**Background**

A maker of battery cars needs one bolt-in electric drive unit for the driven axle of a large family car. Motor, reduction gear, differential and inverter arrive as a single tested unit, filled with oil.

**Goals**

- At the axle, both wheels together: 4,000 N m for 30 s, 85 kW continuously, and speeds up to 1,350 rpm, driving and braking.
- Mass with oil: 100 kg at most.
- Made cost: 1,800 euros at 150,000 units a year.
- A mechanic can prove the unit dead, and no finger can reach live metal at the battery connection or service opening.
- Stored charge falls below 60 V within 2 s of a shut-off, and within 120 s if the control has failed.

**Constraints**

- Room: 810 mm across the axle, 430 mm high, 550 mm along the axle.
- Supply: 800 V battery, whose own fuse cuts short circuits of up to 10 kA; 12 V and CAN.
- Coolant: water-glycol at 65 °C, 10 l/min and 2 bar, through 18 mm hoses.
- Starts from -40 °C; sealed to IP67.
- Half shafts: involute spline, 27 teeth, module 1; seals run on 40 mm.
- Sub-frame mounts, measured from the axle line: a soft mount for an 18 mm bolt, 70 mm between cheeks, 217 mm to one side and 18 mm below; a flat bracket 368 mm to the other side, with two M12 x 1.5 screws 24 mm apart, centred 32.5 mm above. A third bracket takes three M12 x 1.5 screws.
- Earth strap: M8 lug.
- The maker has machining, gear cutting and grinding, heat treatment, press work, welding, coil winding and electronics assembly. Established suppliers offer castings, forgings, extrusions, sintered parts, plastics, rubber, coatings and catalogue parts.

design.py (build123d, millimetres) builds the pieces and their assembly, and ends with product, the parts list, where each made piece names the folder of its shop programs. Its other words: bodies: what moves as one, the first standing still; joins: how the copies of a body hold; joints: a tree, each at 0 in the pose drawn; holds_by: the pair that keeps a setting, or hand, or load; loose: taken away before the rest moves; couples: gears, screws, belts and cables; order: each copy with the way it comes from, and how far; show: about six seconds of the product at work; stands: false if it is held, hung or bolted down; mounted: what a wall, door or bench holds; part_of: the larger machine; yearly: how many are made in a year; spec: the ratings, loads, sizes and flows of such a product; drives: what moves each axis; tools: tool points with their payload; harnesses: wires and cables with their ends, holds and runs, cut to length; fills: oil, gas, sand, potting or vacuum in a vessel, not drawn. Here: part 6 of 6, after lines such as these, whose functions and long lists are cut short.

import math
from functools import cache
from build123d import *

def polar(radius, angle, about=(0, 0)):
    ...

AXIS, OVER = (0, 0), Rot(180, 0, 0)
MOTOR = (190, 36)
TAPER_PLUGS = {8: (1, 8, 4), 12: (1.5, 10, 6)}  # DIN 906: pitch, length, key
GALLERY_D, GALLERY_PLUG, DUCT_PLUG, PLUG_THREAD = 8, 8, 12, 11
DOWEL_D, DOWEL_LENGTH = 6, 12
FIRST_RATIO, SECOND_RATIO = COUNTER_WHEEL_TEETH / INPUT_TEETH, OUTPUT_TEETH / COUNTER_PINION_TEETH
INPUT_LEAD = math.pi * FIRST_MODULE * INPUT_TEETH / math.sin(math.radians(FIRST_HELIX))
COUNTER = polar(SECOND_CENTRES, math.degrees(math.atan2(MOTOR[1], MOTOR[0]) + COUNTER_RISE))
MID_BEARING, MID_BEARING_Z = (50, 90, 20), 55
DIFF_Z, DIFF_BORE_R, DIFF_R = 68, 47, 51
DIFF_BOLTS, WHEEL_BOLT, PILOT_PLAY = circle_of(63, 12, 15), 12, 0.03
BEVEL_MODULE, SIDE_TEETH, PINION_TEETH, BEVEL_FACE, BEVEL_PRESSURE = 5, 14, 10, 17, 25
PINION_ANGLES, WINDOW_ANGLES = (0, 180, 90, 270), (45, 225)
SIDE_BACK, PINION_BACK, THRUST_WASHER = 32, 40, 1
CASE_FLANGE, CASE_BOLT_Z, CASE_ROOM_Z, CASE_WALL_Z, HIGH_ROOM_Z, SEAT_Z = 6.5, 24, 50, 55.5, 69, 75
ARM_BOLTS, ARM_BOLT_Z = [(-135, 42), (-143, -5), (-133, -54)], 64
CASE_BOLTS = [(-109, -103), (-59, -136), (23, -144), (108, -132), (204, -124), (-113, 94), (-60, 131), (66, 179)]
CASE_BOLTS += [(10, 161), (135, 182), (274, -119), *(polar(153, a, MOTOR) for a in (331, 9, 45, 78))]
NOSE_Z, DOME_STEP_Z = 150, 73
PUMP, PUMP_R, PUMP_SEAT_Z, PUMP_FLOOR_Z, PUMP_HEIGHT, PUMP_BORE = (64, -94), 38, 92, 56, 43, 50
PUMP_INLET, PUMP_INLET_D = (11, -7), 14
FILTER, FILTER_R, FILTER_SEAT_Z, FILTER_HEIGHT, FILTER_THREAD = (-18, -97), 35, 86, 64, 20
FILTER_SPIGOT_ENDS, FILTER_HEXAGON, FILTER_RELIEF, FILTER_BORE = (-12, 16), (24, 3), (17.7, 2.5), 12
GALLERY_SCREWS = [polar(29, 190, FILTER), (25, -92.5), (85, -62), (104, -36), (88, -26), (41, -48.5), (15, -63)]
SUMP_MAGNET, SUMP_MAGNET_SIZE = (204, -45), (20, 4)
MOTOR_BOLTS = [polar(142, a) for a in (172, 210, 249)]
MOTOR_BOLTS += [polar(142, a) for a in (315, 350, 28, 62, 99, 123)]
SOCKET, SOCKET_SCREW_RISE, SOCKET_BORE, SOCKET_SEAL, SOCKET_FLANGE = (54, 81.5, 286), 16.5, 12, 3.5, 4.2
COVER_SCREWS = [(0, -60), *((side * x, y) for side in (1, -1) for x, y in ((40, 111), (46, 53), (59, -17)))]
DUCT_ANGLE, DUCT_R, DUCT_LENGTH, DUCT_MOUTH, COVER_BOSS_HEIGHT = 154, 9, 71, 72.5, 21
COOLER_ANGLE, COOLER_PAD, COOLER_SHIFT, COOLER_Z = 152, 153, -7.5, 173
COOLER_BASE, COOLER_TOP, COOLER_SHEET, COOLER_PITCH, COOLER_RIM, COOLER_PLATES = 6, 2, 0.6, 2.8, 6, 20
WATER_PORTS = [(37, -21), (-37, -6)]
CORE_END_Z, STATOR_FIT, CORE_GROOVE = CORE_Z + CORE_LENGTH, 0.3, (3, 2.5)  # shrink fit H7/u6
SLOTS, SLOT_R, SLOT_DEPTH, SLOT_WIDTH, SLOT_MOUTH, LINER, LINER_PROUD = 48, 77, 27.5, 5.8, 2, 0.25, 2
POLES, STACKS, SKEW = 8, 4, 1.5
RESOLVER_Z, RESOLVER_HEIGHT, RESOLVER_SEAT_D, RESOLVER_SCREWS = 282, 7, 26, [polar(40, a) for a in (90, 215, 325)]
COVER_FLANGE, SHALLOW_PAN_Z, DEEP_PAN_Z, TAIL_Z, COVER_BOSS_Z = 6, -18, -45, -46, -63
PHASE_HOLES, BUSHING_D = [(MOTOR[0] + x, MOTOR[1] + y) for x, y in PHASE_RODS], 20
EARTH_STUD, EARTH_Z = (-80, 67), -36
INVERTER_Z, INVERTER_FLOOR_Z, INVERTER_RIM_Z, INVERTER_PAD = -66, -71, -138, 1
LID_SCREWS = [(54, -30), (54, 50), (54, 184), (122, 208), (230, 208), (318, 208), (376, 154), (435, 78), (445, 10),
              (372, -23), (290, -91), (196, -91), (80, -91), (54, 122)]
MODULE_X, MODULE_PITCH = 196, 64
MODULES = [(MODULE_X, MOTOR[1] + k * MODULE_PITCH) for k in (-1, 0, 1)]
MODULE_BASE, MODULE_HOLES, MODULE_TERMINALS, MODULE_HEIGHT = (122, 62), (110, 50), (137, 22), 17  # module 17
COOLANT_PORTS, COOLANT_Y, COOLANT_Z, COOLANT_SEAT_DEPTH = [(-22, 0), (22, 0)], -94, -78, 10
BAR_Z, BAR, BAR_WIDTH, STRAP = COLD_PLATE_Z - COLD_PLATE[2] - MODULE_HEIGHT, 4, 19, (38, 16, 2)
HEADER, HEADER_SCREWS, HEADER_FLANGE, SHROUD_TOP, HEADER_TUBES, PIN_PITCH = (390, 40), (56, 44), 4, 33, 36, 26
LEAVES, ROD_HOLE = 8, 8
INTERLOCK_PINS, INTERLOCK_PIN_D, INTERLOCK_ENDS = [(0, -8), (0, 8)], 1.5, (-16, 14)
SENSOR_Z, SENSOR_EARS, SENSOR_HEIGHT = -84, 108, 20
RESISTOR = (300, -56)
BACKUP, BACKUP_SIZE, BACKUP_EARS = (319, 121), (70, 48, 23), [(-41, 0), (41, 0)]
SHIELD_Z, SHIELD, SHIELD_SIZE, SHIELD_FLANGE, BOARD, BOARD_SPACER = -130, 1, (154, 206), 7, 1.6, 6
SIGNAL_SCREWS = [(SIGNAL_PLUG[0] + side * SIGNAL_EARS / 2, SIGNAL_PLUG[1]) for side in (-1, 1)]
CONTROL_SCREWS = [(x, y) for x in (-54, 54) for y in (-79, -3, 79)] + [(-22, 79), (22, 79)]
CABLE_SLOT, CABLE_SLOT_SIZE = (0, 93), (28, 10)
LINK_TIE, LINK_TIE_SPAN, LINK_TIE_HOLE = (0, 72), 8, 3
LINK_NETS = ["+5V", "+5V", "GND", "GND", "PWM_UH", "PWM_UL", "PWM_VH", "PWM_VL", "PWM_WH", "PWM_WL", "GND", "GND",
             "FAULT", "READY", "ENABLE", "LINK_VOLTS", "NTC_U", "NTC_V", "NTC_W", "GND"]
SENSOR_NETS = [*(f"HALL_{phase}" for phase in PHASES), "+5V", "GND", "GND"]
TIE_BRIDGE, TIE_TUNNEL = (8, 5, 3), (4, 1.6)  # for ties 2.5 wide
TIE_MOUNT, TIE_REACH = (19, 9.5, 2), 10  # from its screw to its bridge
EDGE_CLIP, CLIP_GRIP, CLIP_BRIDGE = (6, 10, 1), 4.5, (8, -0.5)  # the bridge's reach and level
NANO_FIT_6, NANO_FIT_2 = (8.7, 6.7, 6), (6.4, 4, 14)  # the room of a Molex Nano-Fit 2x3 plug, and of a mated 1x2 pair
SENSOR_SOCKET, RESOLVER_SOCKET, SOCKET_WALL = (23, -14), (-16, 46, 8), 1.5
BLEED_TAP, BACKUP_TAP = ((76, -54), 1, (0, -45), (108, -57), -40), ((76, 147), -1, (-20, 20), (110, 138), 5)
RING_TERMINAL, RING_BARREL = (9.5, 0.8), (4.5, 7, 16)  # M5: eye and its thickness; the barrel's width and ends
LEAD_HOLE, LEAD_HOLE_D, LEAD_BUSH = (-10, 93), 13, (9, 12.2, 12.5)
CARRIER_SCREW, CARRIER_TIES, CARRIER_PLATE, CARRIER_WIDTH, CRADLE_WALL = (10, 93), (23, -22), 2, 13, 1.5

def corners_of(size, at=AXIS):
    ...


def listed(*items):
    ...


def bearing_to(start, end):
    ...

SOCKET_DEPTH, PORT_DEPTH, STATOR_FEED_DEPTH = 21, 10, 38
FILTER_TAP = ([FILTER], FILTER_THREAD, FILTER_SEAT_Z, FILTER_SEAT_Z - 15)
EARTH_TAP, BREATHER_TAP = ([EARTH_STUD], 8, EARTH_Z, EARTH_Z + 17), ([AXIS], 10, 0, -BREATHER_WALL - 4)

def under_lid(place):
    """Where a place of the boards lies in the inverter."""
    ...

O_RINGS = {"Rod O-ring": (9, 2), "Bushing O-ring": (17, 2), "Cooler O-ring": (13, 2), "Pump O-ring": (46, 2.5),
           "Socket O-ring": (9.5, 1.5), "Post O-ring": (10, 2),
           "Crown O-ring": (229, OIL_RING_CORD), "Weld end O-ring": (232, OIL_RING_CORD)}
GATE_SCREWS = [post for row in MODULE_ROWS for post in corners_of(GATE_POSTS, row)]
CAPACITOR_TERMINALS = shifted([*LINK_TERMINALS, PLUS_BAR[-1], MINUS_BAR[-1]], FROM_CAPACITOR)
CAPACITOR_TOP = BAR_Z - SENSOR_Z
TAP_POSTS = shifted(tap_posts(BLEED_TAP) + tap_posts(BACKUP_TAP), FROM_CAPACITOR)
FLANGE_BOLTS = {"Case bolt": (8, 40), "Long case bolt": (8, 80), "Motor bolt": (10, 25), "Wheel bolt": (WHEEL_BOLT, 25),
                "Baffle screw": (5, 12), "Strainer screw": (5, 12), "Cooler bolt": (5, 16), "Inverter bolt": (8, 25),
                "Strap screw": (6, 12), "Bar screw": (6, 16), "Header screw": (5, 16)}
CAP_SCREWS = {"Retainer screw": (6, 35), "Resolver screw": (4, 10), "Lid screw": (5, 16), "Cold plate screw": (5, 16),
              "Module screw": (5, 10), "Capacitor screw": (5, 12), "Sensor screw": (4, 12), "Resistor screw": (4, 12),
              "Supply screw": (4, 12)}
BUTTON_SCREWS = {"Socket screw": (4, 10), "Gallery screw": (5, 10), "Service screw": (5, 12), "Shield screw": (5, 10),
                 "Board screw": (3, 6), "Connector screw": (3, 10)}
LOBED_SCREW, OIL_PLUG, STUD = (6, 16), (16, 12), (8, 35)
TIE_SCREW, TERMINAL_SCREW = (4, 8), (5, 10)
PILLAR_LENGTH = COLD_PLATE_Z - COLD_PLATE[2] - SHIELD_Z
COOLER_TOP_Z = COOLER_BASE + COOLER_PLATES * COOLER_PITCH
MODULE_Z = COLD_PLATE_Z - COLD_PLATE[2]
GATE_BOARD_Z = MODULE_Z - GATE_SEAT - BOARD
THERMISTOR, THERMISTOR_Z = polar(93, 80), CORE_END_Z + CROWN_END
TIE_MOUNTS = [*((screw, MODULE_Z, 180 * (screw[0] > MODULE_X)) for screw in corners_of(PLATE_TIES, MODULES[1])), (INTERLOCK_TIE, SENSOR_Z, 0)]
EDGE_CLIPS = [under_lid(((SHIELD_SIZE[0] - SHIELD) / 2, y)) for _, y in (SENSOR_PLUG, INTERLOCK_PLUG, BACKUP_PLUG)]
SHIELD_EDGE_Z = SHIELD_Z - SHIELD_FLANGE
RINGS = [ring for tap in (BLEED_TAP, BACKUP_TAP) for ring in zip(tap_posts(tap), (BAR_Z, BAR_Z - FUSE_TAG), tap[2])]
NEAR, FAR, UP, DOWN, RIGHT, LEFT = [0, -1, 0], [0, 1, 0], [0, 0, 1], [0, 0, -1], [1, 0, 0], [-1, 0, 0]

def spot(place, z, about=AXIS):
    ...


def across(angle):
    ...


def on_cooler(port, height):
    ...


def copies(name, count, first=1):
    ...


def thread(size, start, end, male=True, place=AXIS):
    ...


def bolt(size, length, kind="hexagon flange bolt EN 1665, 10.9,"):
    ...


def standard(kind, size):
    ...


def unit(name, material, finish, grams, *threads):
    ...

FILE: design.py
def taper_plug(size):
    pitch, length, _ = TAPER_PLUGS[size]
    return {"bought": f"taper screw plug DIN 906 M{size} x {pitch}, precoated", "material": "steel", "finish": "zinc steel",
            "threads": [{**thread(size, 0, -length), "pitch": pitch}]}


def put(names, way=None, travel=0, **how):
    return {"put": listed(names), **({"from": way, "travel": travel} if way else {}), **how}


def group(name, *steps):
    return {"group": name, "steps": list(steps)}


def joined(names, other, how):
    return [[name, other, how] for name in listed(names)]


CAST, GEAR_STEEL, CAP_YELLOW = "aluminium A380", "case-hardening steel 20MnCr5", "#e0cf12 plastic"
MADE = {
    "Gear case": (CAST, "aluminium"),
    "Gear cover": (CAST, "aluminium"),
    "Motor housing": (CAST, "aluminium"),
    "End cover": (CAST, "aluminium"),
    "Sump lid": ("aluminium 5052-H32", "aluminium"),
    "Bush sleeve": ("PA6-GF30", "#a9ad94 plastic"),
    "Bush rubber": ("rubber NR", "black rubber"),
    "Bush core": ("aluminium 6063-T6", "aluminium"),
    "Stator core": ("electrical steel NO20", "steel"),
    "Slot liner": ("insulation winding", "#e6dcc0 plastic"),
    "Winding": ("copper winding", "copper"),
    "Neutral link": ("copper ETP", "copper"),
    "Phase rod": ("copper ETP", "copper"),
    "Crown oil ring": ("PPS-GF40", "black plastic"),
    "Weld end oil ring": ("PPS-GF40", "black plastic"),
    "Rotor shaft": (GEAR_STEEL, "steel"),
    "Rotor stack": ("electrical steel NO20", "steel"),
    "Large magnet": ("magnet NdFeB", "dark grey epoxy"),
    "Small magnet": ("magnet NdFeB", "dark grey epoxy"),
    "End plate": ("aluminium 6061-T6", "aluminium"),
    "Shrink ring": ("alloy steel 42CrMo4", "steel"),
    "Bearing collar": ("alloy steel 42CrMo4", "steel"),
    "Bearing retainer": ("mild steel S235", "steel"),
    "Countershaft": (GEAR_STEEL, "steel"),
    "Counter wheel": (GEAR_STEEL, "steel"),
    "Counter shim": ("spring steel", "steel"),
    "Output wheel": (GEAR_STEEL, "steel"),
    "Differential case": ("ductile iron GJS-600", "cast iron"),
    "Side gear": (GEAR_STEEL, "steel"),
    "Side washer": ("spring steel", "blackened steel"),
    "Differential pinion": (GEAR_STEEL, "steel"),
    "Pinion washer": ("spring steel", "blackened steel"),
    "Cross pin": (GEAR_STEEL, "steel"),
    "Short pin": (GEAR_STEEL, "steel"),
    "Output shim": ("spring steel", "steel"),
    "Baffle": ("PA6-GF30", "black plastic"),
    "Strainer": ("PA6-GF30", "black plastic"),
    "Gallery plate": ("steel DC01", "zinc steel"),
    "Filter spigot": ("free-cutting steel 11SMnPb30", "steel"),
    "Cooler base": ("aluminium 3003-H14", "aluminium"),
    "Oil plate": ("aluminium 3003 brazing sheet", "aluminium"),
    "Water plate": ("aluminium 3003 brazing sheet", "aluminium"),
    "Cooler fin": ("aluminium 3003-H14", "aluminium"),
    "Cooler top": ("aluminium 3003 brazing sheet", "aluminium"),
    "Cooler spigot": ("aluminium 6061-T6", "aluminium"),
    "Feed tube": ("stainless steel 304", "stainless steel"),

    "Inverter housing": (CAST, "aluminium"),
    "Lid gasket": ("rubber EPDM", "black rubber"),
    "Inverter lid": (CAST, "aluminium"),
    "Finger guard": ("PBT-GF30 V0", "#e8701a plastic"),
    "Service gasket": ("rubber EPDM", "black rubber"),
    "Service cover": ("aluminium 5052-H32", "aluminium"),
    "Inverter spigot": ("aluminium 6061-T6", "aluminium"),
    "Cold plate": ("aluminium 6063-T6", "aluminium"),
    "Link strap": ("copper ETP", "copper"),
    "Plus bar": ("copper ETP", "copper"),
    "Minus bar": ("copper ETP", "copper"),
    "Outer phase bar": ("copper ETP", "copper"),
    "Middle phase bar": ("copper ETP", "copper"),
    "Core sleeve": ("PBT-GF30 V0", "black plastic"),
    "Header gasket": ("rubber EPDM", "black rubber"),
    "Header": ("PBT-GF30 V0", "#e8701a plastic"),
    "Header pin": ("copper ETP", "copper"),
    "Pin cap": ("PBT-GF30 V0", "#e8701a plastic"),
    "Interlock pin": ("brass C260", "brass"),
    "Phase bushing": ("PPS-GF40", "black plastic"),
    "Gate board": ("FR4", "#1d6b3a plastic"),
    "Shield": ("galvanised steel DX51D", "zinc steel"),
    "Control board": ("FR4", "#1d6b3a plastic"),
    "Output cap": ("LDPE", CAP_YELLOW),
    "Lead carrier": ("PPS-GF40", "black plastic"),
}
THREADS = {
    "Filter spigot": [thread(FILTER_THREAD, -FILTER_RELIEF[1], FILTER_SPIGOT_ENDS[0]),
                      thread(FILTER_THREAD, FILTER_HEXAGON[1] + FILTER_RELIEF[1], FILTER_SPIGOT_ENDS[1])],
    "Gear case": [thread(*FILTER_TAP[1:], False, FILTER)],
    "Gear cover": [thread(*EARTH_TAP[1:], False, EARTH_STUD)],
}
OIL_PUMP = "electric gerotor oil pump 12 V 200 W, 12 l/min, with brushless motor and controller"
RESOLVER = "variable reluctance resolver, 4 pole pairs, 7 V 10 kHz, with a 6-way socket"
COUNTER_ROLLERS, OUTPUT_ROLLERS = "tapered roller bearing 30207, 35 x 72 x 18.25", "tapered roller bearing 32009 X, 45 x 75 x 20"
PINION_ROLLERS = "cylindrical roller bearing NJ 206 E C3, 30 x 62 x 16, with a machined cage for 22000 rpm"
BOUGHT = {
    **{name: bolt(*size) for name, size in FLANGE_BOLTS.items()},
    **{name: bolt(*LOBED_SCREW, "flanged pan head screw, six-lobed recess, 8.8,") for name in ("Cover screw", "Pump screw")},
    **{name: standard("ISO4762 M", size) for name, size in CAP_SCREWS.items()},
    **{name: standard("ISO7380 M", size) for name, size in BUTTON_SCREWS.items()},
    **{name: {**standard("ORING ", size), "material": "rubber FKM"} for name, size in O_RINGS.items()},
    "Dowel": standard("ISO2338 ", (DOWEL_D, DOWEL_LENGTH)),
    "Earth stud": standard("ROD M", STUD),
    "Earth nut": standard("ISO4032 M", STUD[:1]),
    "Sump magnet": standard("MAGNET ", SUMP_MAGNET_SIZE),
    "Board standoff": standard("STANDOFF M", (3, BOARD_SPACER)),
    "Gate board screw": {"bought": "TAPPING 2.2x6.5"},
    **{f"{name} bearing {ring}": unit(f"high-speed deep groove ball bearing {size}", "bearing steel 100Cr6", "steel", grams / 2)
       for name, size, grams in (("End", "6207 C3, 35 x 72 x 17", 290), ("Mid", "6210 C3, 50 x 90 x 20", 460))
       for ring in ("inner", "outer")},
    "Pinion bearing inner": unit(PINION_ROLLERS, "bearing steel 100Cr6", "steel", 55),
    "Pinion bearing outer": unit(PINION_ROLLERS, "bearing steel 100Cr6", "steel", 165),
    "Trough seal": unit("O-ring 180 x 2.5 EPDM", "rubber EPDM", "black rubber", 3),
    "Connector seal": unit("O-ring 35 x 2 silicone", "silicone", "red rubber", 0.4),
    "Grommet": unit("oval grommet for a slot 28 x 10 in 1 mm sheet", "rubber EPDM", "black rubber", 1),
    "Conical washer": unit("conical spring washer DIN 6796 M6, drawn flattened", "spring steel", "zinc steel", 1.4),
    "Compression limiter": unit("knurled compression limiter M5, 8 x 4", "brass", "brass", 1),
    "Stator circlip": {**unit("circlip for a bore of 236, flat wire 7.5 x 2, with plier holes", "spring steel", "blackened steel", 85), "flexible": True},
    "Lip seal": unit("shaft seal 40 x 62 x 8 FKM", "rubber FKM", "black rubber", 22),
    "Counter bearing cone": unit(COUNTER_ROLLERS, "bearing steel 100Cr6", "steel", 220),
    "Counter bearing cup": unit(COUNTER_ROLLERS, "bearing steel 100Cr6", "steel", 105),
    "Output bearing cone": unit(OUTPUT_ROLLERS, "bearing steel 100Cr6", "steel", 230),
    "Output bearing cup": unit(OUTPUT_ROLLERS, "bearing steel 100Cr6", "steel", 110),
    "Wave spring": unit("wave spring 62 x 71, free height 5, 400 N at 3", "spring steel", "steel", 10),
    "Lock pin": unit("spring pin ISO 8752 4 x 28", "spring steel", "blackened steel", 2),
    "Earthing ring": unit("shaft earthing ring 30 x 50 x 6 with carbon fibres", "aluminium", "aluminium", 20),
    "Resolver stator": unit(RESOLVER, "steel", "black plastic", 110),
    "Resolver rotor": unit(RESOLVER, "steel", "steel", 25),
    "Thermistor": unit("NTC thermistor 10k, 200 C, with PTFE leads", "PPS", "white plastic", 0.3),
    "Signal socket": unit("sealed signal socket, 8 ways, 12 V, with potted PTFE leads", "PBT", "black plastic", 12),
    "Oil pump": unit(OIL_PUMP, "aluminium", "#5d626b paint", 680),
    "Pump rotor": unit(OIL_PUMP, "steel", "steel", 30),
    "Oil filter": unit("spin-on oil filter 70 x 64, M20 x 1.5, with gasket and bypass valve", "steel", "black paint", 190,
                       thread(FILTER_THREAD, 4, 16, male=False)),
    "Cross gallery plug": taper_plug(GALLERY_PLUG),
    "Duct plug": taper_plug(DUCT_PLUG),
    "Oil plug": unit("screw plug DIN 908 M16 x 1.5 with bonded seal", "steel", "zinc steel", 24, thread(OIL_PLUG[0], 0, -OIL_PLUG[1])),
    "Breather": unit("gearbox breather M10", "steel", "zinc steel", 18, thread(10, 0, -8)),
    "Lid vent": unit("membrane vent M12 x 1.5, IP67", "PA6", "black plastic", 3, thread(12, 0, -6)),
    "Pillar": unit("hexagon pillar M5 x 35, male and female", "steel", "zinc steel", 15,
                   thread(5, 0, -16), thread(5, PILLAR_LENGTH, PILLAR_LENGTH - 12, male=False)),
    "Power module": unit("SiC half-bridge power module 1200 V 600 A, 17 mm package, 300 W loss", "PBT", "#d9d6cc plastic", 345,
                         *(thread(6, -MODULE_HEIGHT, -5.5, False, terminal) for terminal in corners_of(MODULE_TERMINALS))),
    "Capacitor": unit("DC link film capacitor 250 uF 1000 V with Y capacitors", "PPS", "black plastic", 800,
                      *(thread(6, CAPACITOR_TOP, CAPACITOR_TOP + 12, False, terminal) for terminal in CAPACITOR_TERMINALS),
                      *(thread(5, CAPACITOR_TOP, CAPACITOR_TOP + 11, False, post) for post in TAP_POSTS)),
    "Noise core": unit("nanocrystalline common-mode core, oval, 59 x 21 x 20, cased", "PA6", "dark grey plastic", 85),
    "Current sensor": unit("three-phase Hall current sensor 900 A, 5 V, with a 6-way socket", "PBT", "black plastic", 110),
    "Discharge resistor": unit("thick-film power resistor 100k, 30 W, with silicone leads", "epoxy", "black plastic", 6),
    "Backup supply": unit("potted DC-DC converter, 100 to 1000 V in, fused, 12 V 15 W out, 4 kV isolation, with leads "
                          "and a 100k discharge resistor across its input, ahead of its fuse", "PBT", "black plastic", 126),
    "Signal connector": unit("sealed board connector, 16 ways, 12 V, with a groove for its panel seal", "PBT", "black plastic", 30),
    "Tap fuse": unit("fuse 10 x 38 with bolt tags, 2 A, 1000 V DC, breaks 30 kA", "ceramic", "white plastic", 11),
    "Ring terminal": unit("insulated crimp ring terminal M5 for 0.5 to 1 mm2, 150 C", "copper", "tin", 1),
    "Terminal screw": bolt(*TERMINAL_SCREW, "pan head screw with captive spring washer and thread lock, 8.8,"),
    "Tie screw": bolt(*TIE_SCREW, "button head screw ISO 7380 with thread lock, 10.9,"),
    "Tie mount": unit("screw-down cable tie mount 19 x 9.5 for M4, 150 C", "PA46", "black plastic", 0.6),
    "Edge clip": unit("edge clip with a steel claw for 1 mm sheet, for a cable tie across the edge, 150 C", "PA46", "black plastic", 0.8),
    "Spigot cap": unit("protective cap for an 18 mm spigot", "LDPE", "#e6b412 plastic", 2),
    "Breather cap": unit("protective cap 14", "LDPE", CAP_YELLOW, 1),
    "Pump cap": unit("dust cap for a 4-way connector", "LDPE", CAP_YELLOW, 2),
    "Socket cap": unit("dust plug for an 8-way socket", "LDPE", CAP_YELLOW, 1),
}

PER_STACK, LAYERS, STANDOFFS = 2 * POLES, COOLER_PLATES // 2, len(CONTROL_SCREWS + SIGNAL_SCREWS)
TRAYS = [f"{kind} plate-{k + 1}" for k in range(LAYERS) for kind in ("Oil", "Water")]
OFF_COOLER = across(COOLER_ANGLE)
PINIONS = [f"{which} pinion" for which in ("first", "second", "third", "fourth")]


def magnets_of(stack):
    return [name for kind in ("Large", "Small") for name in copies(f"{kind} magnet", PER_STACK, 1 + PER_STACK * (stack - 1))]


def rings(bearing):
    return [f"{bearing} bearing inner-1", f"{bearing} bearing outer-1"]


def cups(k):
    return [f"Output bearing cup-{k}", f"Counter bearing cup-{k}"]


def hinge(name, on, place, z, axis=NEAR):
    return {"name": name, "type": "hinge", "on": on, "moves": name, "at": spot(place, z), "axis": axis}


JOINS = [
    ["Sump lid-1", "Motor housing-1", "stir"],
    *joined(["Bush core-1", "Bush sleeve-1"], "Bush rubber-1", "overmould"),
    ["Bush sleeve-1", "Gear case-1", "snap"],
    *joined(["Bush sleeve-1", *copies("Dowel", 4), "Lip seal-1", *cups(1)], "Gear case-1", "press"),
    *joined(["Lip seal-2", *cups(2), "Pinion bearing outer-1"], "Gear cover-1", "press"),
    ["Sump magnet-1", "Gear case-1", "glue"],
    *joined(["Stator core-1", "Earthing ring-1"], "Motor housing-1", "press"),
    ["Feed tube-1", "End cover-1", "press"],
    *joined(copies("Slot liner", SLOTS), "Stator core-1", "glue"),
    *joined([*copies("Slot liner", SLOTS), "Thermistor-1"], "Winding-1", "glue"),
    *joined([*copies("Phase rod", 3), "Neutral link-1"], "Winding-1", "weld"),
    *joined([*copies("Rotor stack", STACKS), *copies("End plate", 2), "Shrink ring-1", "End bearing inner-1",
             "Mid bearing inner-1", "Bearing collar-1", "Pinion bearing inner-1", "Resolver rotor-1"], "Rotor shaft-1", "press"),
    *(one for k in range(1, STACKS + 1) for one in joined(magnets_of(k), f"Rotor stack-{k}", "glue")),
    *joined(["Counter wheel-1", *copies("Counter bearing cone", 2)], "Countershaft-1", "press"),
    *joined(["Output bearing cone-1", *copies("Lock pin", 3)], "Differential case-1", "press"),
    ["Output bearing cone-2", "Output wheel-1", "press"],
    *([a, b, "braze"] for a, b in zip(["Cooler base-1", *TRAYS], [*TRAYS, "Cooler top-1"])),
    *([f"Cooler fin-{k + 1}", plate, "braze"] for k in range(COOLER_PLATES) for plate in [*TRAYS, "Cooler top-1"][k:k + 2]),
    *joined(copies("Cooler spigot", 2), "Cooler top-1", "braze"),
    *joined(copies("Inverter spigot", 2), "Inverter housing-1", "press"),
    *joined([*copies("Header pin", 2), *copies("Interlock pin", 2)], "Header-1", "overmould"),
    *([f"Pin cap-{k}", f"Header pin-{k}", "glue"] for k in (1, 2)),
    ["Finger guard-1", "Inverter housing-1", "glue"],
    *joined(copies("Compression limiter", 4), "Header-1", "press"),
    *joined(["Core sleeve-1", "Inverter housing-1"], "Noise core-1", "glue"),
    *joined(copies("Power module", 3), "Gate board-1", "solder"),
    ["Signal connector-1", "Control board-1", "solder"],
    *joined(copies("Board standoff", STANDOFFS), "Shield-1", "press"),
    *joined(copies("Edge clip", len(EDGE_CLIPS)), "Shield-1", "clamp"),
    *([cap, seat, "press"] for cap, seat in zip(
        [*copies("Spigot cap", 4), "Breather cap-1", "Pump cap-1", "Socket cap-1"],
        [*copies("Cooler spigot", 2), *copies("Inverter spigot", 2), "Breather-1", "Oil pump-1", "Signal socket-1"])),
]

ORDER = [
    group("cooler", put("Cooler base-1"),
          *(put(name, OFF_COOLER, 15) for k, tray in enumerate(TRAYS) for name in (tray, f"Cooler fin-{k + 1}")),
          put("Cooler top-1", OFF_COOLER, 15), put(copies("Cooler spigot", 2), OFF_COOLER, 15)),
    group("bush", put("Bush core-1"), put("Bush rubber-1", NEAR, 70), put("Bush sleeve-1", NEAR, 70)),
    *(group(f"stack {k}", put(f"Rotor stack-{k}"), put(magnets_of(k), NEAR, 35)) for k in range(1, STACKS + 1)),
    group("rotor", put("Rotor shaft-1"), put("End plate-1", NEAR, 190),
          *(put(f"@stack {k}", NEAR, 190) for k in range(1, STACKS + 1)),
          put("End plate-2", NEAR, 65), put("Shrink ring-1", NEAR, 60), put(rings("End"), NEAR, 50),
          put("Bearing retainer-1", FAR, 140), put(rings("Mid"), FAR, 135), put("Bearing collar-1", FAR, 120)),
    group("differential", put("Differential case-1"), put("Side washer-1", FAR, 75), put("Side gear-1", FAR, 85),
          put(copies("Pinion washer", 4), FAR, 60), put(copies("Differential pinion", 4), FAR, 75),
          put("Cross pin-1", RIGHT, 130), put("Short pin-1", UP, 80), put("Short pin-2", DOWN, 80),
          put(copies("Lock pin", 3), NEAR, 90), put("Side gear-2", FAR, 35), put("Side washer-2", FAR, 20),
          put("Output wheel-1", FAR, 30), put(copies("Wheel bolt", len(DIFF_BOLTS)), FAR, 85),
          put("Output bearing cone-1", NEAR, 30), put("Output bearing cone-2", FAR, 30)),
    group("countershaft", put("Countershaft-1"), put("Counter wheel-1", FAR, 60),
          put("Counter bearing cone-1", NEAR, 30), put("Counter bearing cone-2", FAR, 30)),
    group("gear set", put("@differential"), put("@countershaft", across(bearing_to(AXIS, COUNTER)), 70)),
    group("gear cover", put("Gear cover-1"), put(["Output shim-1", "Counter shim-1"], NEAR, 65), put(cups(2), NEAR, 65),
          put("Pinion bearing outer-1", NEAR, 65), put("Baffle-1", NEAR, 20), put(copies("Baffle screw", 2), NEAR, 70)),
    group("stator", put("Stator core-1"), put(copies("Slot liner", SLOTS), NEAR, 135), put("Winding-1", in_place="wound"),
          put([*copies("Phase rod", 3), "Neutral link-1"], FAR, 20), put(copies("Rod O-ring", 3), FAR, 60),
          put("Thermistor-1", NEAR, 10)),
    group("crown ring", put("Crown oil ring-1"), put("Crown O-ring-1", NEAR, 10)),
    group("weld end ring", put("Weld end oil ring-1"), put("Weld end O-ring-1", FAR, 10)),
    group("motor", put("Motor housing-1"), put("Sump lid-1", NEAR, 20),
          put("Cross gallery plug-1", across(DUCT_ANGLE), 30), put("@crown ring", FAR, 190), put("@stator", FAR, 200),
          put("@weld end ring", FAR, 240), put("Stator circlip-1", FAR, 230),
          put("Wave spring-1", FAR, 400)),
    group("end cover", put("End cover-1"), put("Duct plug-1", across(DUCT_ANGLE), 20), put("Feed tube-1", FAR, 20)),
    *(group(f"bushing {k}", put(f"Phase bushing-{k}"), put(f"Bushing O-ring-{2 * k - 1}", NEAR, 30),
            put(f"Bushing O-ring-{2 * k}", FAR, 20)) for k in (1, 2, 3)),
    group("header", put("Header-1"), put([*copies("Header pin", 2), *copies("Interlock pin", 2)], FAR, 70),
          put([*copies("Compression limiter", 4), *copies("Pin cap", 2)], NEAR, 40), put("Header gasket-1", FAR, 55)),
    group("DC bars", put("Core sleeve-1"), put(["Plus bar-1", "Minus bar-1"], RIGHT, 250), put("Noise core-1", LEFT, 240)),
    group("controller", put("Shield-1"), put([*copies("Board standoff", STANDOFFS), "Grommet-1"], NEAR, 15),
          put(copies("Edge clip", len(EDGE_CLIPS)), FAR, 15),
          put("Control board-1", FAR, 15), put("Signal connector-1", FAR, 15), put("Connector seal-1", FAR, 30),
          put([*copies("Board screw", len(CONTROL_SCREWS)), *copies("Connector screw", 2)], FAR, 50)),
    group("inverter", put("Inverter housing-1"), put(copies("Inverter spigot", 2), DOWN, 40),
          put("@header", NEAR, 55), put(copies("Header screw", 4), NEAR, 50), put(copies("Post O-ring", 2), NEAR, 40),
          put("Trough seal-1", FAR, 60), put("Cold plate-1", FAR, 75), put(copies("Cold plate screw", 4), FAR, 70),
          put(copies("Power module", 3), FAR, 50), put(copies("Module screw", 12), FAR, 60),
          put(["Capacitor-1", "Current sensor-1", "Discharge resistor-1", "Backup supply-1"], FAR, 75),
          put([*copies("Capacitor screw", 3), *copies("Sensor screw", 2), *copies("Supply screw", 2), "Resistor screw-1"], FAR, 75),
          put([*copies("Tie mount", len(TIE_MOUNTS)), *copies("Tap fuse", 2)], FAR, 60), put(copies("Tie screw", len(TIE_MOUNTS)), FAR, 65),
          put(copies("Ring terminal", len(RINGS)), FAR, 30), put(copies("Terminal screw", len(TAP_POSTS)), FAR, 40),
          *(put([*copies("Outer phase bar", 2, 2 * k + 1), f"Middle phase bar-{k + 1}"], FAR, 35) for k in range(LEAVES)),
          put(copies("Link strap", 6), FAR, 35), put("@DC bars", FAR, 45),
          put(copies("Conical washer", 22), FAR, 35), put([*copies("Strap screw", 12), *copies("Bar screw", 10)], FAR, 45),
          put("Gate board-1", FAR, 35), put(copies("Gate board screw", len(GATE_SCREWS)), FAR, 40),
          put(copies("Pillar", 4), FAR, 70), put("@controller", FAR, 20), put(copies("Shield screw", 4), FAR, 65)),

    put("Gear case-1"),
    put([*copies("Dowel", 2), "Sump magnet-1", "Strainer-1", "Gallery plate-1"], FAR, 85),
    put([*copies("Strainer screw", 2), *copies("Gallery screw", len(GALLERY_SCREWS))], FAR, 75),
    put([*copies("Dowel", 2, 3), "Filter spigot-1"], NEAR, 90),
    put("@bush", FAR, 120),
    put(cups(1), FAR, 145),
    put("@gear set", FAR, 200),
    put("@rotor", NEAR, 215, lead=-INPUT_LEAD, at=spot(MOTOR, 0)),
    put(copies("Retainer screw", 3), FAR, 140),
    put("Pinion bearing inner-1", FAR, 25),
    put("@gear cover", FAR, 110),
    put([*copies("Case bolt", len(CASE_BOLTS)), *copies("Long case bolt", len(ARM_BOLTS))], NEAR, 170),
    put("@motor", NEAR, 410),
    put(copies("Motor bolt", 3), NEAR, 260),
    put(copies("Motor bolt", 2, 4), path=[[0, -40, 0], [160, 0, 0]]),  # under the mount arm
    put(copies("Motor bolt", len(MOTOR_BOLTS) - 5, 6), NEAR, 40),
    put("Earthing ring-1", NEAR, 35),
    put(["Resolver stator-1", "Resolver rotor-1"], NEAR, 25),
    put("Lead carrier-1", NEAR, 30),
    put([*copies("Resolver screw", 3), "Tie screw-6"], NEAR, 30),
    group("socket", put("Signal socket-1"), put("Socket O-ring-1", LEFT, 22)),
    put("@socket", RIGHT, 40),
    put("Socket screw-1", RIGHT, 40),
    put("@end cover", NEAR, 125),
    put(copies("Cover screw", len(COVER_SCREWS)), NEAR, 40),
    *(put(f"@bushing {k}", FAR, 90) for k in (1, 2, 3)),
    put("@inverter", FAR, 90),
    put(copies("Conical washer", 3, 23), FAR, 70),
    put([*copies("Inverter bolt", 6), *copies("Bar screw", 3, 11)], FAR, 135),
    group("lid", put("Inverter lid-1"), put("Lid gasket-1", NEAR, 10)),
    put("@lid", FAR, 45),
    put([*copies("Lid screw", len(LID_SCREWS)), "Lid vent-1"], FAR, 55),
    put("Finger guard-1", UP, 25),
    put("Service gasket-1", UP, 15),
    put("Service cover-1", UP, 15),
    put([*copies("Service screw", 2), "Breather-1"], UP, 55),
    group("pump", put(["Oil pump-1", "Pump rotor-1"]), put("Pump O-ring-1", FAR, 35)),
    put("@pump", NEAR, 100),
    put([*copies("Pump screw", 2), "Oil filter-1"], NEAR, 80),
    put(copies("Cooler O-ring", 2), OFF_COOLER, 20),
    put("@cooler", OFF_COOLER, 60),
    put(copies("Cooler bolt", 3), OFF_COOLER, 30),
    put("Lip seal-1", NEAR, 20),
    put(["Lip seal-2", *copies("Oil plug", 2), "Earth stud-1"], FAR, 50),
    put(["Earth nut-1", "Output cap-2"], FAR, 30),
    put(["Output cap-1", "Pump cap-1"], NEAR, 25),
    put(copies("Spigot cap", 2), OFF_COOLER, 20),
    put(copies("Spigot cap", 2, 3), DOWN, 20),
    put("Breather cap-1", UP, 25),
    put("Socket cap-1", RIGHT, 20),
]


# ======== Harnesses
# Ties are 2.5 wide: PA46 in the inverter, ETFE in the motor's oil. Sleeves are of braided glass with a silicone skin, in the motor
# of aramid. All plugs latch and have gilded contacts, and no two within reach of each other are alike.

def board_plug(board, reference, **how):
    return {"board": f"{board} board-1", "ref": reference, **how}


def wire_end(on, by, place, out, **how):
    return {"on": on, "by": by, "at": place, "out": out, **how}


def tie(copy, place, along=RIGHT, **how):
    return {"tie": copy, "at": place, "along": along, **how}


def mount_tie(k, bundle):
    """Round a bundle of that diameter."""
    screw, z, turn = TIE_MOUNTS[k - 1]
    return tie(f"Tie mount-{k}", spot(polar(TIE_REACH, turn, screw), z - TIE_MOUNT[2] - TIE_BRIDGE[2] - bundle / 2))


def clip_tie(k, bundle):
    reach, level = CLIP_BRIDGE
    return tie(f"Edge clip-{k}", spot((reach, 0), SHIELD_EDGE_Z - level - TIE_BRIDGE[2] - bundle / 2, EDGE_CLIPS[k - 1]), after=CONTROLLER_IN)


def carrier_tie(k, bundle):
    return tie("Lead carrier-1", spot((CARRIER_TIES[k - 1], SOCKET[1]), RESOLVER_Z + CARRIER_PLATE + bundle / 2, MOTOR), after=SOCKET_IN)


def ring_end(k, on):
    (post, z, turn), (barrel, _, end) = RINGS[k - 1], RING_BARREL
    return wire_end(on, "ring M5", spot(polar(end, turn, post), z - barrel / 2), across(turn), drawn=f"Ring terminal-{k}")


def tap_harness(name, k, load, amps, mounts, leads, trunk):
    """From a tap along the cold plate's margin, under the level of bars and boards. leads: the lengths behind the two rings."""
    *_, bridge, turn = (BLEED_TAP, BACKUP_TAP)[k - 1]
    return {"name": f"{name} tap", "after": f"Terminal screw-{len(TAP_POSTS)}",
            "ends": {"minus": ring_end(2 * k - 1, "Capacitor-1"), "plus": ring_end(2 * k, f"Tap fuse-{k}"), "load": load},
            "holds": {"capacitor": tie("Capacitor-1", spot(bridge, BAR_Z + 2 - TIE_BRIDGE[2] - TAP_BUNDLE / 2), across(turn)),
                      "first": mount_tie(mounts[0], TAP_BUNDLE), "second": mount_tie(mounts[1], TAP_BUNDLE)},
            "runs": [["minus", leads[0], "capacitor"], ["plus", leads[1], "capacitor"], {"via": trunk, "cover": "orange sleeve"}],
            "wires": [[f"{name.upper()}_DC+", "plus.1", "load.1", "AWG20 silicone 3000 V red", amps],
                      ["DC-", "minus.1", "load.2", "AWG20 silicone 3000 V black", amps]]}


def thermistor_wires(start, first_pin, end):
    return [[net, f"{start}.{first_pin + k}", f"{end}.{1 + k}", f"AWG26 PTFE {colour}", 0.003]
            for k, (net, colour) in enumerate([("WINDING_NTC", "green"), ("GND", "grey")])]


CONTROLLER_IN, SOCKET_IN = "Shield screw-4", "Socket screw-1"
LINK_BUNDLE, SENSOR_CABLE, PAIR_BUNDLE, TAP_BUNDLE, SOCKET_BUNDLE, THERMISTOR_BUNDLE = 5.6, 3.6, 3, 4.5, 4, 2.4
LINK_WIRES = {"+5V": ("AWG24 PTFE red", 0.9), "GND": ("AWG24 PTFE black", 0.4), "PWM": ("AWG26 PTFE white", 0.01),
              "NTC": ("AWG26 PTFE green", 0.002)}
SENSOR_CORES = [("white", 0.001), ("yellow", 0.001), ("green", 0.001), ("red", 0.05), ("black", 0.05), ("bare", 0)]
RESOLVER_PAIRS = [("EXCITE", "white", "brown", 0.07), ("SIN", "red", "black", 0.001), ("COS", "yellow", "blue", 0.001)]
THERMISTOR_PLUGS = spot((0, SOCKET[1]), RESOLVER_Z + CARRIER_PLATE + NANO_FIT_2[1] / 2, MOTOR)
RESOLVER_PLUG = spot(RESOLVER_SOCKET[:2], RESOLVER_Z + RESOLVER_SOCKET[2], MOTOR)
INTERLOCK_TAILS = [spot(pin, INVERTER_Z + INTERLOCK_ENDS[0] + 7, HEADER) for pin in INTERLOCK_PINS]
BACKUP_TOP_Z = SENSOR_Z + 7 - BACKUP_SIZE[2]

HARNESSES = [
    # Tied to the gate board first; its free plug passes the grommet as the controller is lowered
    {"name": "Gate link", "after": f"Gate board screw-{len(GATE_SCREWS)}",
     "ends": {"gate": board_plug("Gate", "J4"), "control": board_plug("Control", "J2", after=CONTROLLER_IN)},
     "holds": {"board": tie("Gate board-1", spot(under_lid(LINK_TIE), GATE_BOARD_Z - LINK_BUNDLE / 2), DOWN)},
     "runs": [{"via": ["gate", 26.5, "board", 45, spot(under_lid(CABLE_SLOT), SHIELD_Z), "control"], "cover": "braid"}],
     "wires": [[net, f"gate.{pin}", f"control.{pin}", *LINK_WIRES.get(net[:3], ("AWG26 PTFE blue", 0.01))]
               for pin, net in enumerate(LINK_NETS, 1)]},
    # The next three cross the shield's flange, and pass between the screws of the phase rods
    {"name": "Sensor cable", "after": CONTROLLER_IN,
     "ends": {"control": board_plug("Control", "J3"),
              "sensor": wire_end("Current sensor-1", "Nano-Fit 2x3", spot(SENSOR_SOCKET, SENSOR_Z - SENSOR_HEIGHT, PHASE_HOLES[1]), FAR, row=UP)},
     "holds": {"edge": clip_tie(1, SENSOR_CABLE)},
     "runs": [["control", 20, "edge", 48, "sensor"]],
     "cables": [{"kind": "5x0.14 screened PTFE cable with drain wire", "d": SENSOR_CABLE, "from": "control", "to": "sensor",
                 "cores": [[net, str(pin), str(pin), *core] for pin, (net, core) in enumerate(zip(SENSOR_NETS, SENSOR_CORES), 1)]}]},
    # Insulated receptacles for the header's pins of 1.5; they go on before the DC bars
    {"name": "Interlock lead", "after": f"Tie screw-{len(TIE_MOUNTS)}",
     "ends": {"control": board_plug("Control", "J4", after=CONTROLLER_IN),
              "in": wire_end("Interlock pin-1", "bullet 1.5", INTERLOCK_TAILS[0], FAR),
              "out": wire_end("Interlock pin-2", "bullet 1.5", INTERLOCK_TAILS[1], FAR)},
     "holds": {"floor": mount_tie(5, PAIR_BUNDLE), "edge": clip_tie(2, PAIR_BUNDLE)},
     "runs": [*({"via": [end, 54, spot((-12, side * 13), -95, HEADER), "floor"], "cover": "sleeve"} for end, side in (("in", -1), ("out", 1))),
              {"via": ["floor", 90, "edge", 20, "control"], "cover": "sleeve"}],
     "wires": [["LOOP_IN", "control.1", "in.1", "AWG22 PTFE violet", 0.03], ["LOOP", "control.2", "out.1", "AWG22 PTFE grey", 0.03]]},
    {"name": "Backup output", "after": "Supply screw-2",
     "ends": {"control": board_plug("Control", "J5", after=CONTROLLER_IN),
              "supply": wire_end("Backup supply-1", "lead", spot((BACKUP[0] - 10, EDGE_CLIPS[2][1]), BACKUP_TOP_Z), FAR, row=UP, pitch=2.5)},
     "holds": {"edge": clip_tie(3, PAIR_BUNDLE)},
     "runs": [{"via": ["supply", 58, "edge", 20, "control"], "cover": "sleeve"}],
     "wires": [["BACKUP", "supply.1", "control.1", "AWG22 PTFE red", 1.25], ["GND", "supply.2", "control.3", "AWG22 PTFE black", 1.25]]},
    tap_harness("Bleed", 1, wire_end("Discharge resistor-1", "lead", spot((0, 11), SENSOR_Z - 5, RESISTOR), FAR, row=RIGHT, pitch=5),
                0.01, (1, 2), (17, 24.5),
                ["capacitor", 50, spot((127, -71), -110), "first", 90.3, "second", 82, spot((272, -73), -103), spot((295, -60), -104), "load"]),
    tap_harness("Backup", 2, wire_end("Backup supply-1", "lead", spot((-BACKUP_SIZE[0] / 2, 18), BACKUP_TOP_Z + 2, BACKUP), LEFT, row=UP, pitch=5),
                0.2, (4, 3), (20, 20),
                ["capacitor", 44, spot((129, 141), -108), "first", 90.3, "second", 44, spot((263, 141), -104), "load"]),
    # Its two plugs pass the socket's bore one after the other
    {"name": "Socket leads", "after": SOCKET_IN,
     "ends": {"socket": wire_end("Signal socket-1", "lead", spot((SOCKET[0] - SOCKET_DEPTH, SOCKET[1]), SOCKET[2], MOTOR), LEFT, row=UP, pitch=1),
              "resolver": wire_end("Resolver stator-1", "Nano-Fit 2x3", RESOLVER_PLUG, UP, row=RIGHT),
              "thermistor": wire_end("Lead carrier-1", "Nano-Fit 1x2", THERMISTOR_PLUGS, RIGHT, row=UP, mates="Thermistor lead.plug")},
     "holds": {"carrier": carrier_tie(1, SOCKET_BUNDLE)},
     "runs": [["socket", 10, "carrier"], {"via": ["carrier", 16.2, "thermistor"], "cover": "twisted"},
              {"via": ["carrier", 55, spot((4, 70), 289, MOTOR), "resolver"], "cover": "white sleeve"}],
     "cables": [{"kind": "2x0.14 twisted pair PTFE", "d": 1.8, "from": "socket", "to": "resolver",
                 "cores": [[f"{wave}_P", str(2 * k + 1), str(k + 1), plus, amps], [f"{wave}_N", str(2 * k + 2), str(k + 4), minus, amps]]}
                for k, (wave, plus, minus, amps) in enumerate(RESOLVER_PAIRS)],
     "wires": thermistor_wires("socket", 7, "thermistor")},
    # Bonded to the crown with the winding's resin, and drawn through the end wall as the stator goes in
    {"name": "Thermistor lead", "after": "Thermistor-1",
     "ends": {"thermistor": wire_end("Thermistor-1", "lead", spot(polar(4, 180, THERMISTOR), THERMISTOR_Z + 1.5, MOTOR), LEFT, row=UP, pitch=1),
              "plug": wire_end("Lead carrier-1", "Nano-Fit 1x2", THERMISTOR_PLUGS, LEFT, row=UP, mates="Socket leads.thermistor", after=SOCKET_IN)},
     "holds": {"crown": {"by": "glue", "on": "Winding-1", "at": spot((2, 92), THERMISTOR_Z + THERMISTOR_BUNDLE / 2, MOTOR), "along": LEFT},
               "carrier": carrier_tie(2, THERMISTOR_BUNDLE)},
     "runs": [{"via": ["thermistor", 10.2, "crown", 74, spot(LEAD_HOLE, 276, MOTOR), spot((-16, 95), 289, MOTOR), spot((-33, 90), 289, MOTOR),
                       "carrier", 15.2, "plug"], "cover": "white sleeve"}],
     "wires": thermistor_wires("thermistor", 1, "plug")},
]

PEAK_TORQUE, RATED_TORQUE, TOP_RPM = 380, 160, 16000  # the controller holds the speed

product = {
    "name": "Electric drive unit",
    "yearly": 150000,
    "part_of": "battery electric car",
    "stands": False,
    "mounted": ["Motor housing-1"],  # by the pad on its arm; the bush is the second, soft mount
    "pieces": {**{name: {"folder": name.lower().replace(" ", "_"), "material": material, "finish": finish,
                         **({"threads": THREADS[name]} if name in THREADS else {})}
                  for name, (material, finish) in MADE.items()}, **BOUGHT},
    "bodies": {
        "frame": ["Gear case-1"],
        "rotor": ["Rotor shaft-1", *copies("Rotor stack", STACKS), *(name for k in range(STACKS) for name in magnets_of(k + 1)),
                  *copies("End plate", 2), "Shrink ring-1", "Bearing collar-1", "Resolver rotor-1",
                  "End bearing inner-1", "Mid bearing inner-1", "Pinion bearing inner-1"],
        "countershaft": ["Countershaft-1", "Counter wheel-1", *copies("Counter bearing cone", 2)],
        "differential": ["Differential case-1", "Output wheel-1", *copies("Wheel bolt", len(DIFF_BOLTS)), "Cross pin-1",
                         *copies("Short pin", 2), *copies("Lock pin", 3), *copies("Side washer", 2), *copies("Pinion washer", 4),
                         *copies("Output bearing cone", 2)],
        "near side gear": ["Side gear-1"],
        "far side gear": ["Side gear-2"],
        **{name: [f"Differential pinion-{k}"] for k, name in enumerate(PINIONS, 1)},
        "pump": ["Pump rotor-1"],
        "near cap": ["Output cap-1"],
        "far cap": ["Output cap-2"],
    },
    "joins": JOINS,
    "joints": [
        hinge("rotor", "frame", MOTOR, MID_BEARING_Z),
        hinge("countershaft", "frame", COUNTER, 0),
        hinge("differential", "frame", AXIS, DIFF_Z),
        {**hinge("near side gear", "differential", AXIS, DIFF_Z + SIDE_BACK), "holds_by": "load"},
        hinge("far side gear", "differential", AXIS, DIFF_Z - SIDE_BACK),
        *(hinge(name, "differential", polar(PINION_BACK, angle), DIFF_Z, across(angle)) for name, angle in zip(PINIONS, PINION_ANGLES)),
        hinge("pump", "frame", PUMP, PUMP_SEAT_Z),
        {"name": "near cap", "type": "slide", "on": "frame", "moves": "near cap", "at": spot(AXIS, NOSE_Z), "axis": NEAR,
         "range": [0, 200], "loose": True},
        {"name": "far cap", "type": "slide", "on": "frame", "moves": "far cap", "at": spot(AXIS, TAIL_Z), "axis": FAR,
         "range": [0, 140], "loose": True},
    ],
    "couples": [
        {"follows": "countershaft", "drive": "rotor", "ratio": -1 / FIRST_RATIO, "between": ["Counter wheel-1", "Rotor shaft-1"]},
        {"follows": "differential", "drive": "countershaft", "ratio": -1 / SECOND_RATIO, "between": ["Output wheel-1", "Countershaft-1"]},
        *({"follows": name, "drive": "near side gear", "ratio": -SIDE_TEETH / PINION_TEETH,
           "between": [f"Differential pinion-{k}", "Side gear-1"]} for k, name in enumerate(PINIONS, 1)),
        {"follows": "far side gear", "drive": "first pinion", "ratio": PINION_TEETH / SIDE_TEETH,
         "between": ["Side gear-2", "Differential pinion-1"]},
    ],
    "drives": [
        {"joint": "rotor", "by": ["Stator core-1", "Rotor stack-1"], "rated": RATED_TORQUE, "peak": PEAK_TORQUE,
         "speed": 6 * TOP_RPM, "brake": False},
        {"joint": "pump", "by": ["Oil pump-1", "Pump rotor-1"], "rated": 0.4, "peak": 0.8, "speed": 24000, "brake": False},
    ],
    "tools": [{"on": "Side gear-1", "at": spot(AXIS, DIFF_Z + SIDE_BACK), "payload_kg": 4},  # the inner end of a half shaft
              {"on": "Side gear-2", "at": spot(AXIS, DIFF_Z - SIDE_BACK), "payload_kg": 4}],
    "fills": [{"in": "Gear case-1", "of": "mineral oil", "litres": 2}],

    # Supplies: 800 V DC, 130 A (340 A peak) from the battery's fuse and contactors to the header; from there by the DC bars to the
    # capacitor, by the straps to the three modules, and by phase bars and rods to the winding, 240 A (590 A peak).
    # Two taps on the capacitor, each behind a fuse of 2 A, feed the discharge resistor (8 mA) and the backup supply (0.2 A at 100 V).
    # 12 V, 3 A, CAN and the interlock loop come to the signal connector; 12 V, 17 A and LIN to the pump's own connector.
    # Resolver and thermistor end at the signal socket, which the car's harness links to the signal connector.
    # When the interlock loop opens, or the ignition or 12 V is lost, the controller runs on from the backup supply: it shorts the
    # phases while the rotor spins, and empties the link into the winding with current that makes no torque, to under 60 V within 1 s.
    # The resistor and its twin in the backup supply are the passive reserve (65 s by either alone).
    "harnesses": HARNESSES,
    "order": ORDER,
    "show": [
        {"move": {"near cap": 200, "far cap": 140}, "seconds": 1},
        {"move": {"rotor": 1440, "pump": 720}, "seconds": 3, "steady": True},
        {"move": {"rotor": 2520, "pump": 1260, "near side gear": 180}, "seconds": 2.25, "steady": True},
    ],
    "spec": {
        "grams": 90000,
        "volts": 800, "amps": 130, "watts": 100000, "ka": 10, "watts_lost": 5000, "cooling": "oil and water-glycol", "ip": 67,
        "mates": [["Cold plate-1", "sink 17", spot(MODULES[1], MODULE_Z), FAR], ["Power module-2", "module 17"],
                  ["Earth stud-1", "stud M8", spot(EARTH_STUD, EARTH_Z), FAR]],
        "loads": [{"joint": "rotor", "newton_metres": PEAK_TORQUE}],
        "flows": [
            {"of": "oil", "bar": 3, "in": spot(PUMP_INLET, CASE_ROOM_Z + 3, PUMP), "out": spot(MOTOR, CORE_END_Z), "bore": 5},
            {"of": "water-glycol", "bar": 2, "in": on_cooler(WATER_PORTS[0], COOLER_TOP_Z + 15),
             "out": on_cooler(WATER_PORTS[1], COOLER_TOP_Z + 15)},
            {"of": "water-glycol", "bar": 2, "in": spot((MODULE_X + COOLANT_PORTS[0][0], COOLANT_Y - 15), COOLANT_Z),
             "out": spot((MODULE_X + COOLANT_PORTS[1][0], COOLANT_Y - 15), COOLANT_Z)},
        ],
    },
}
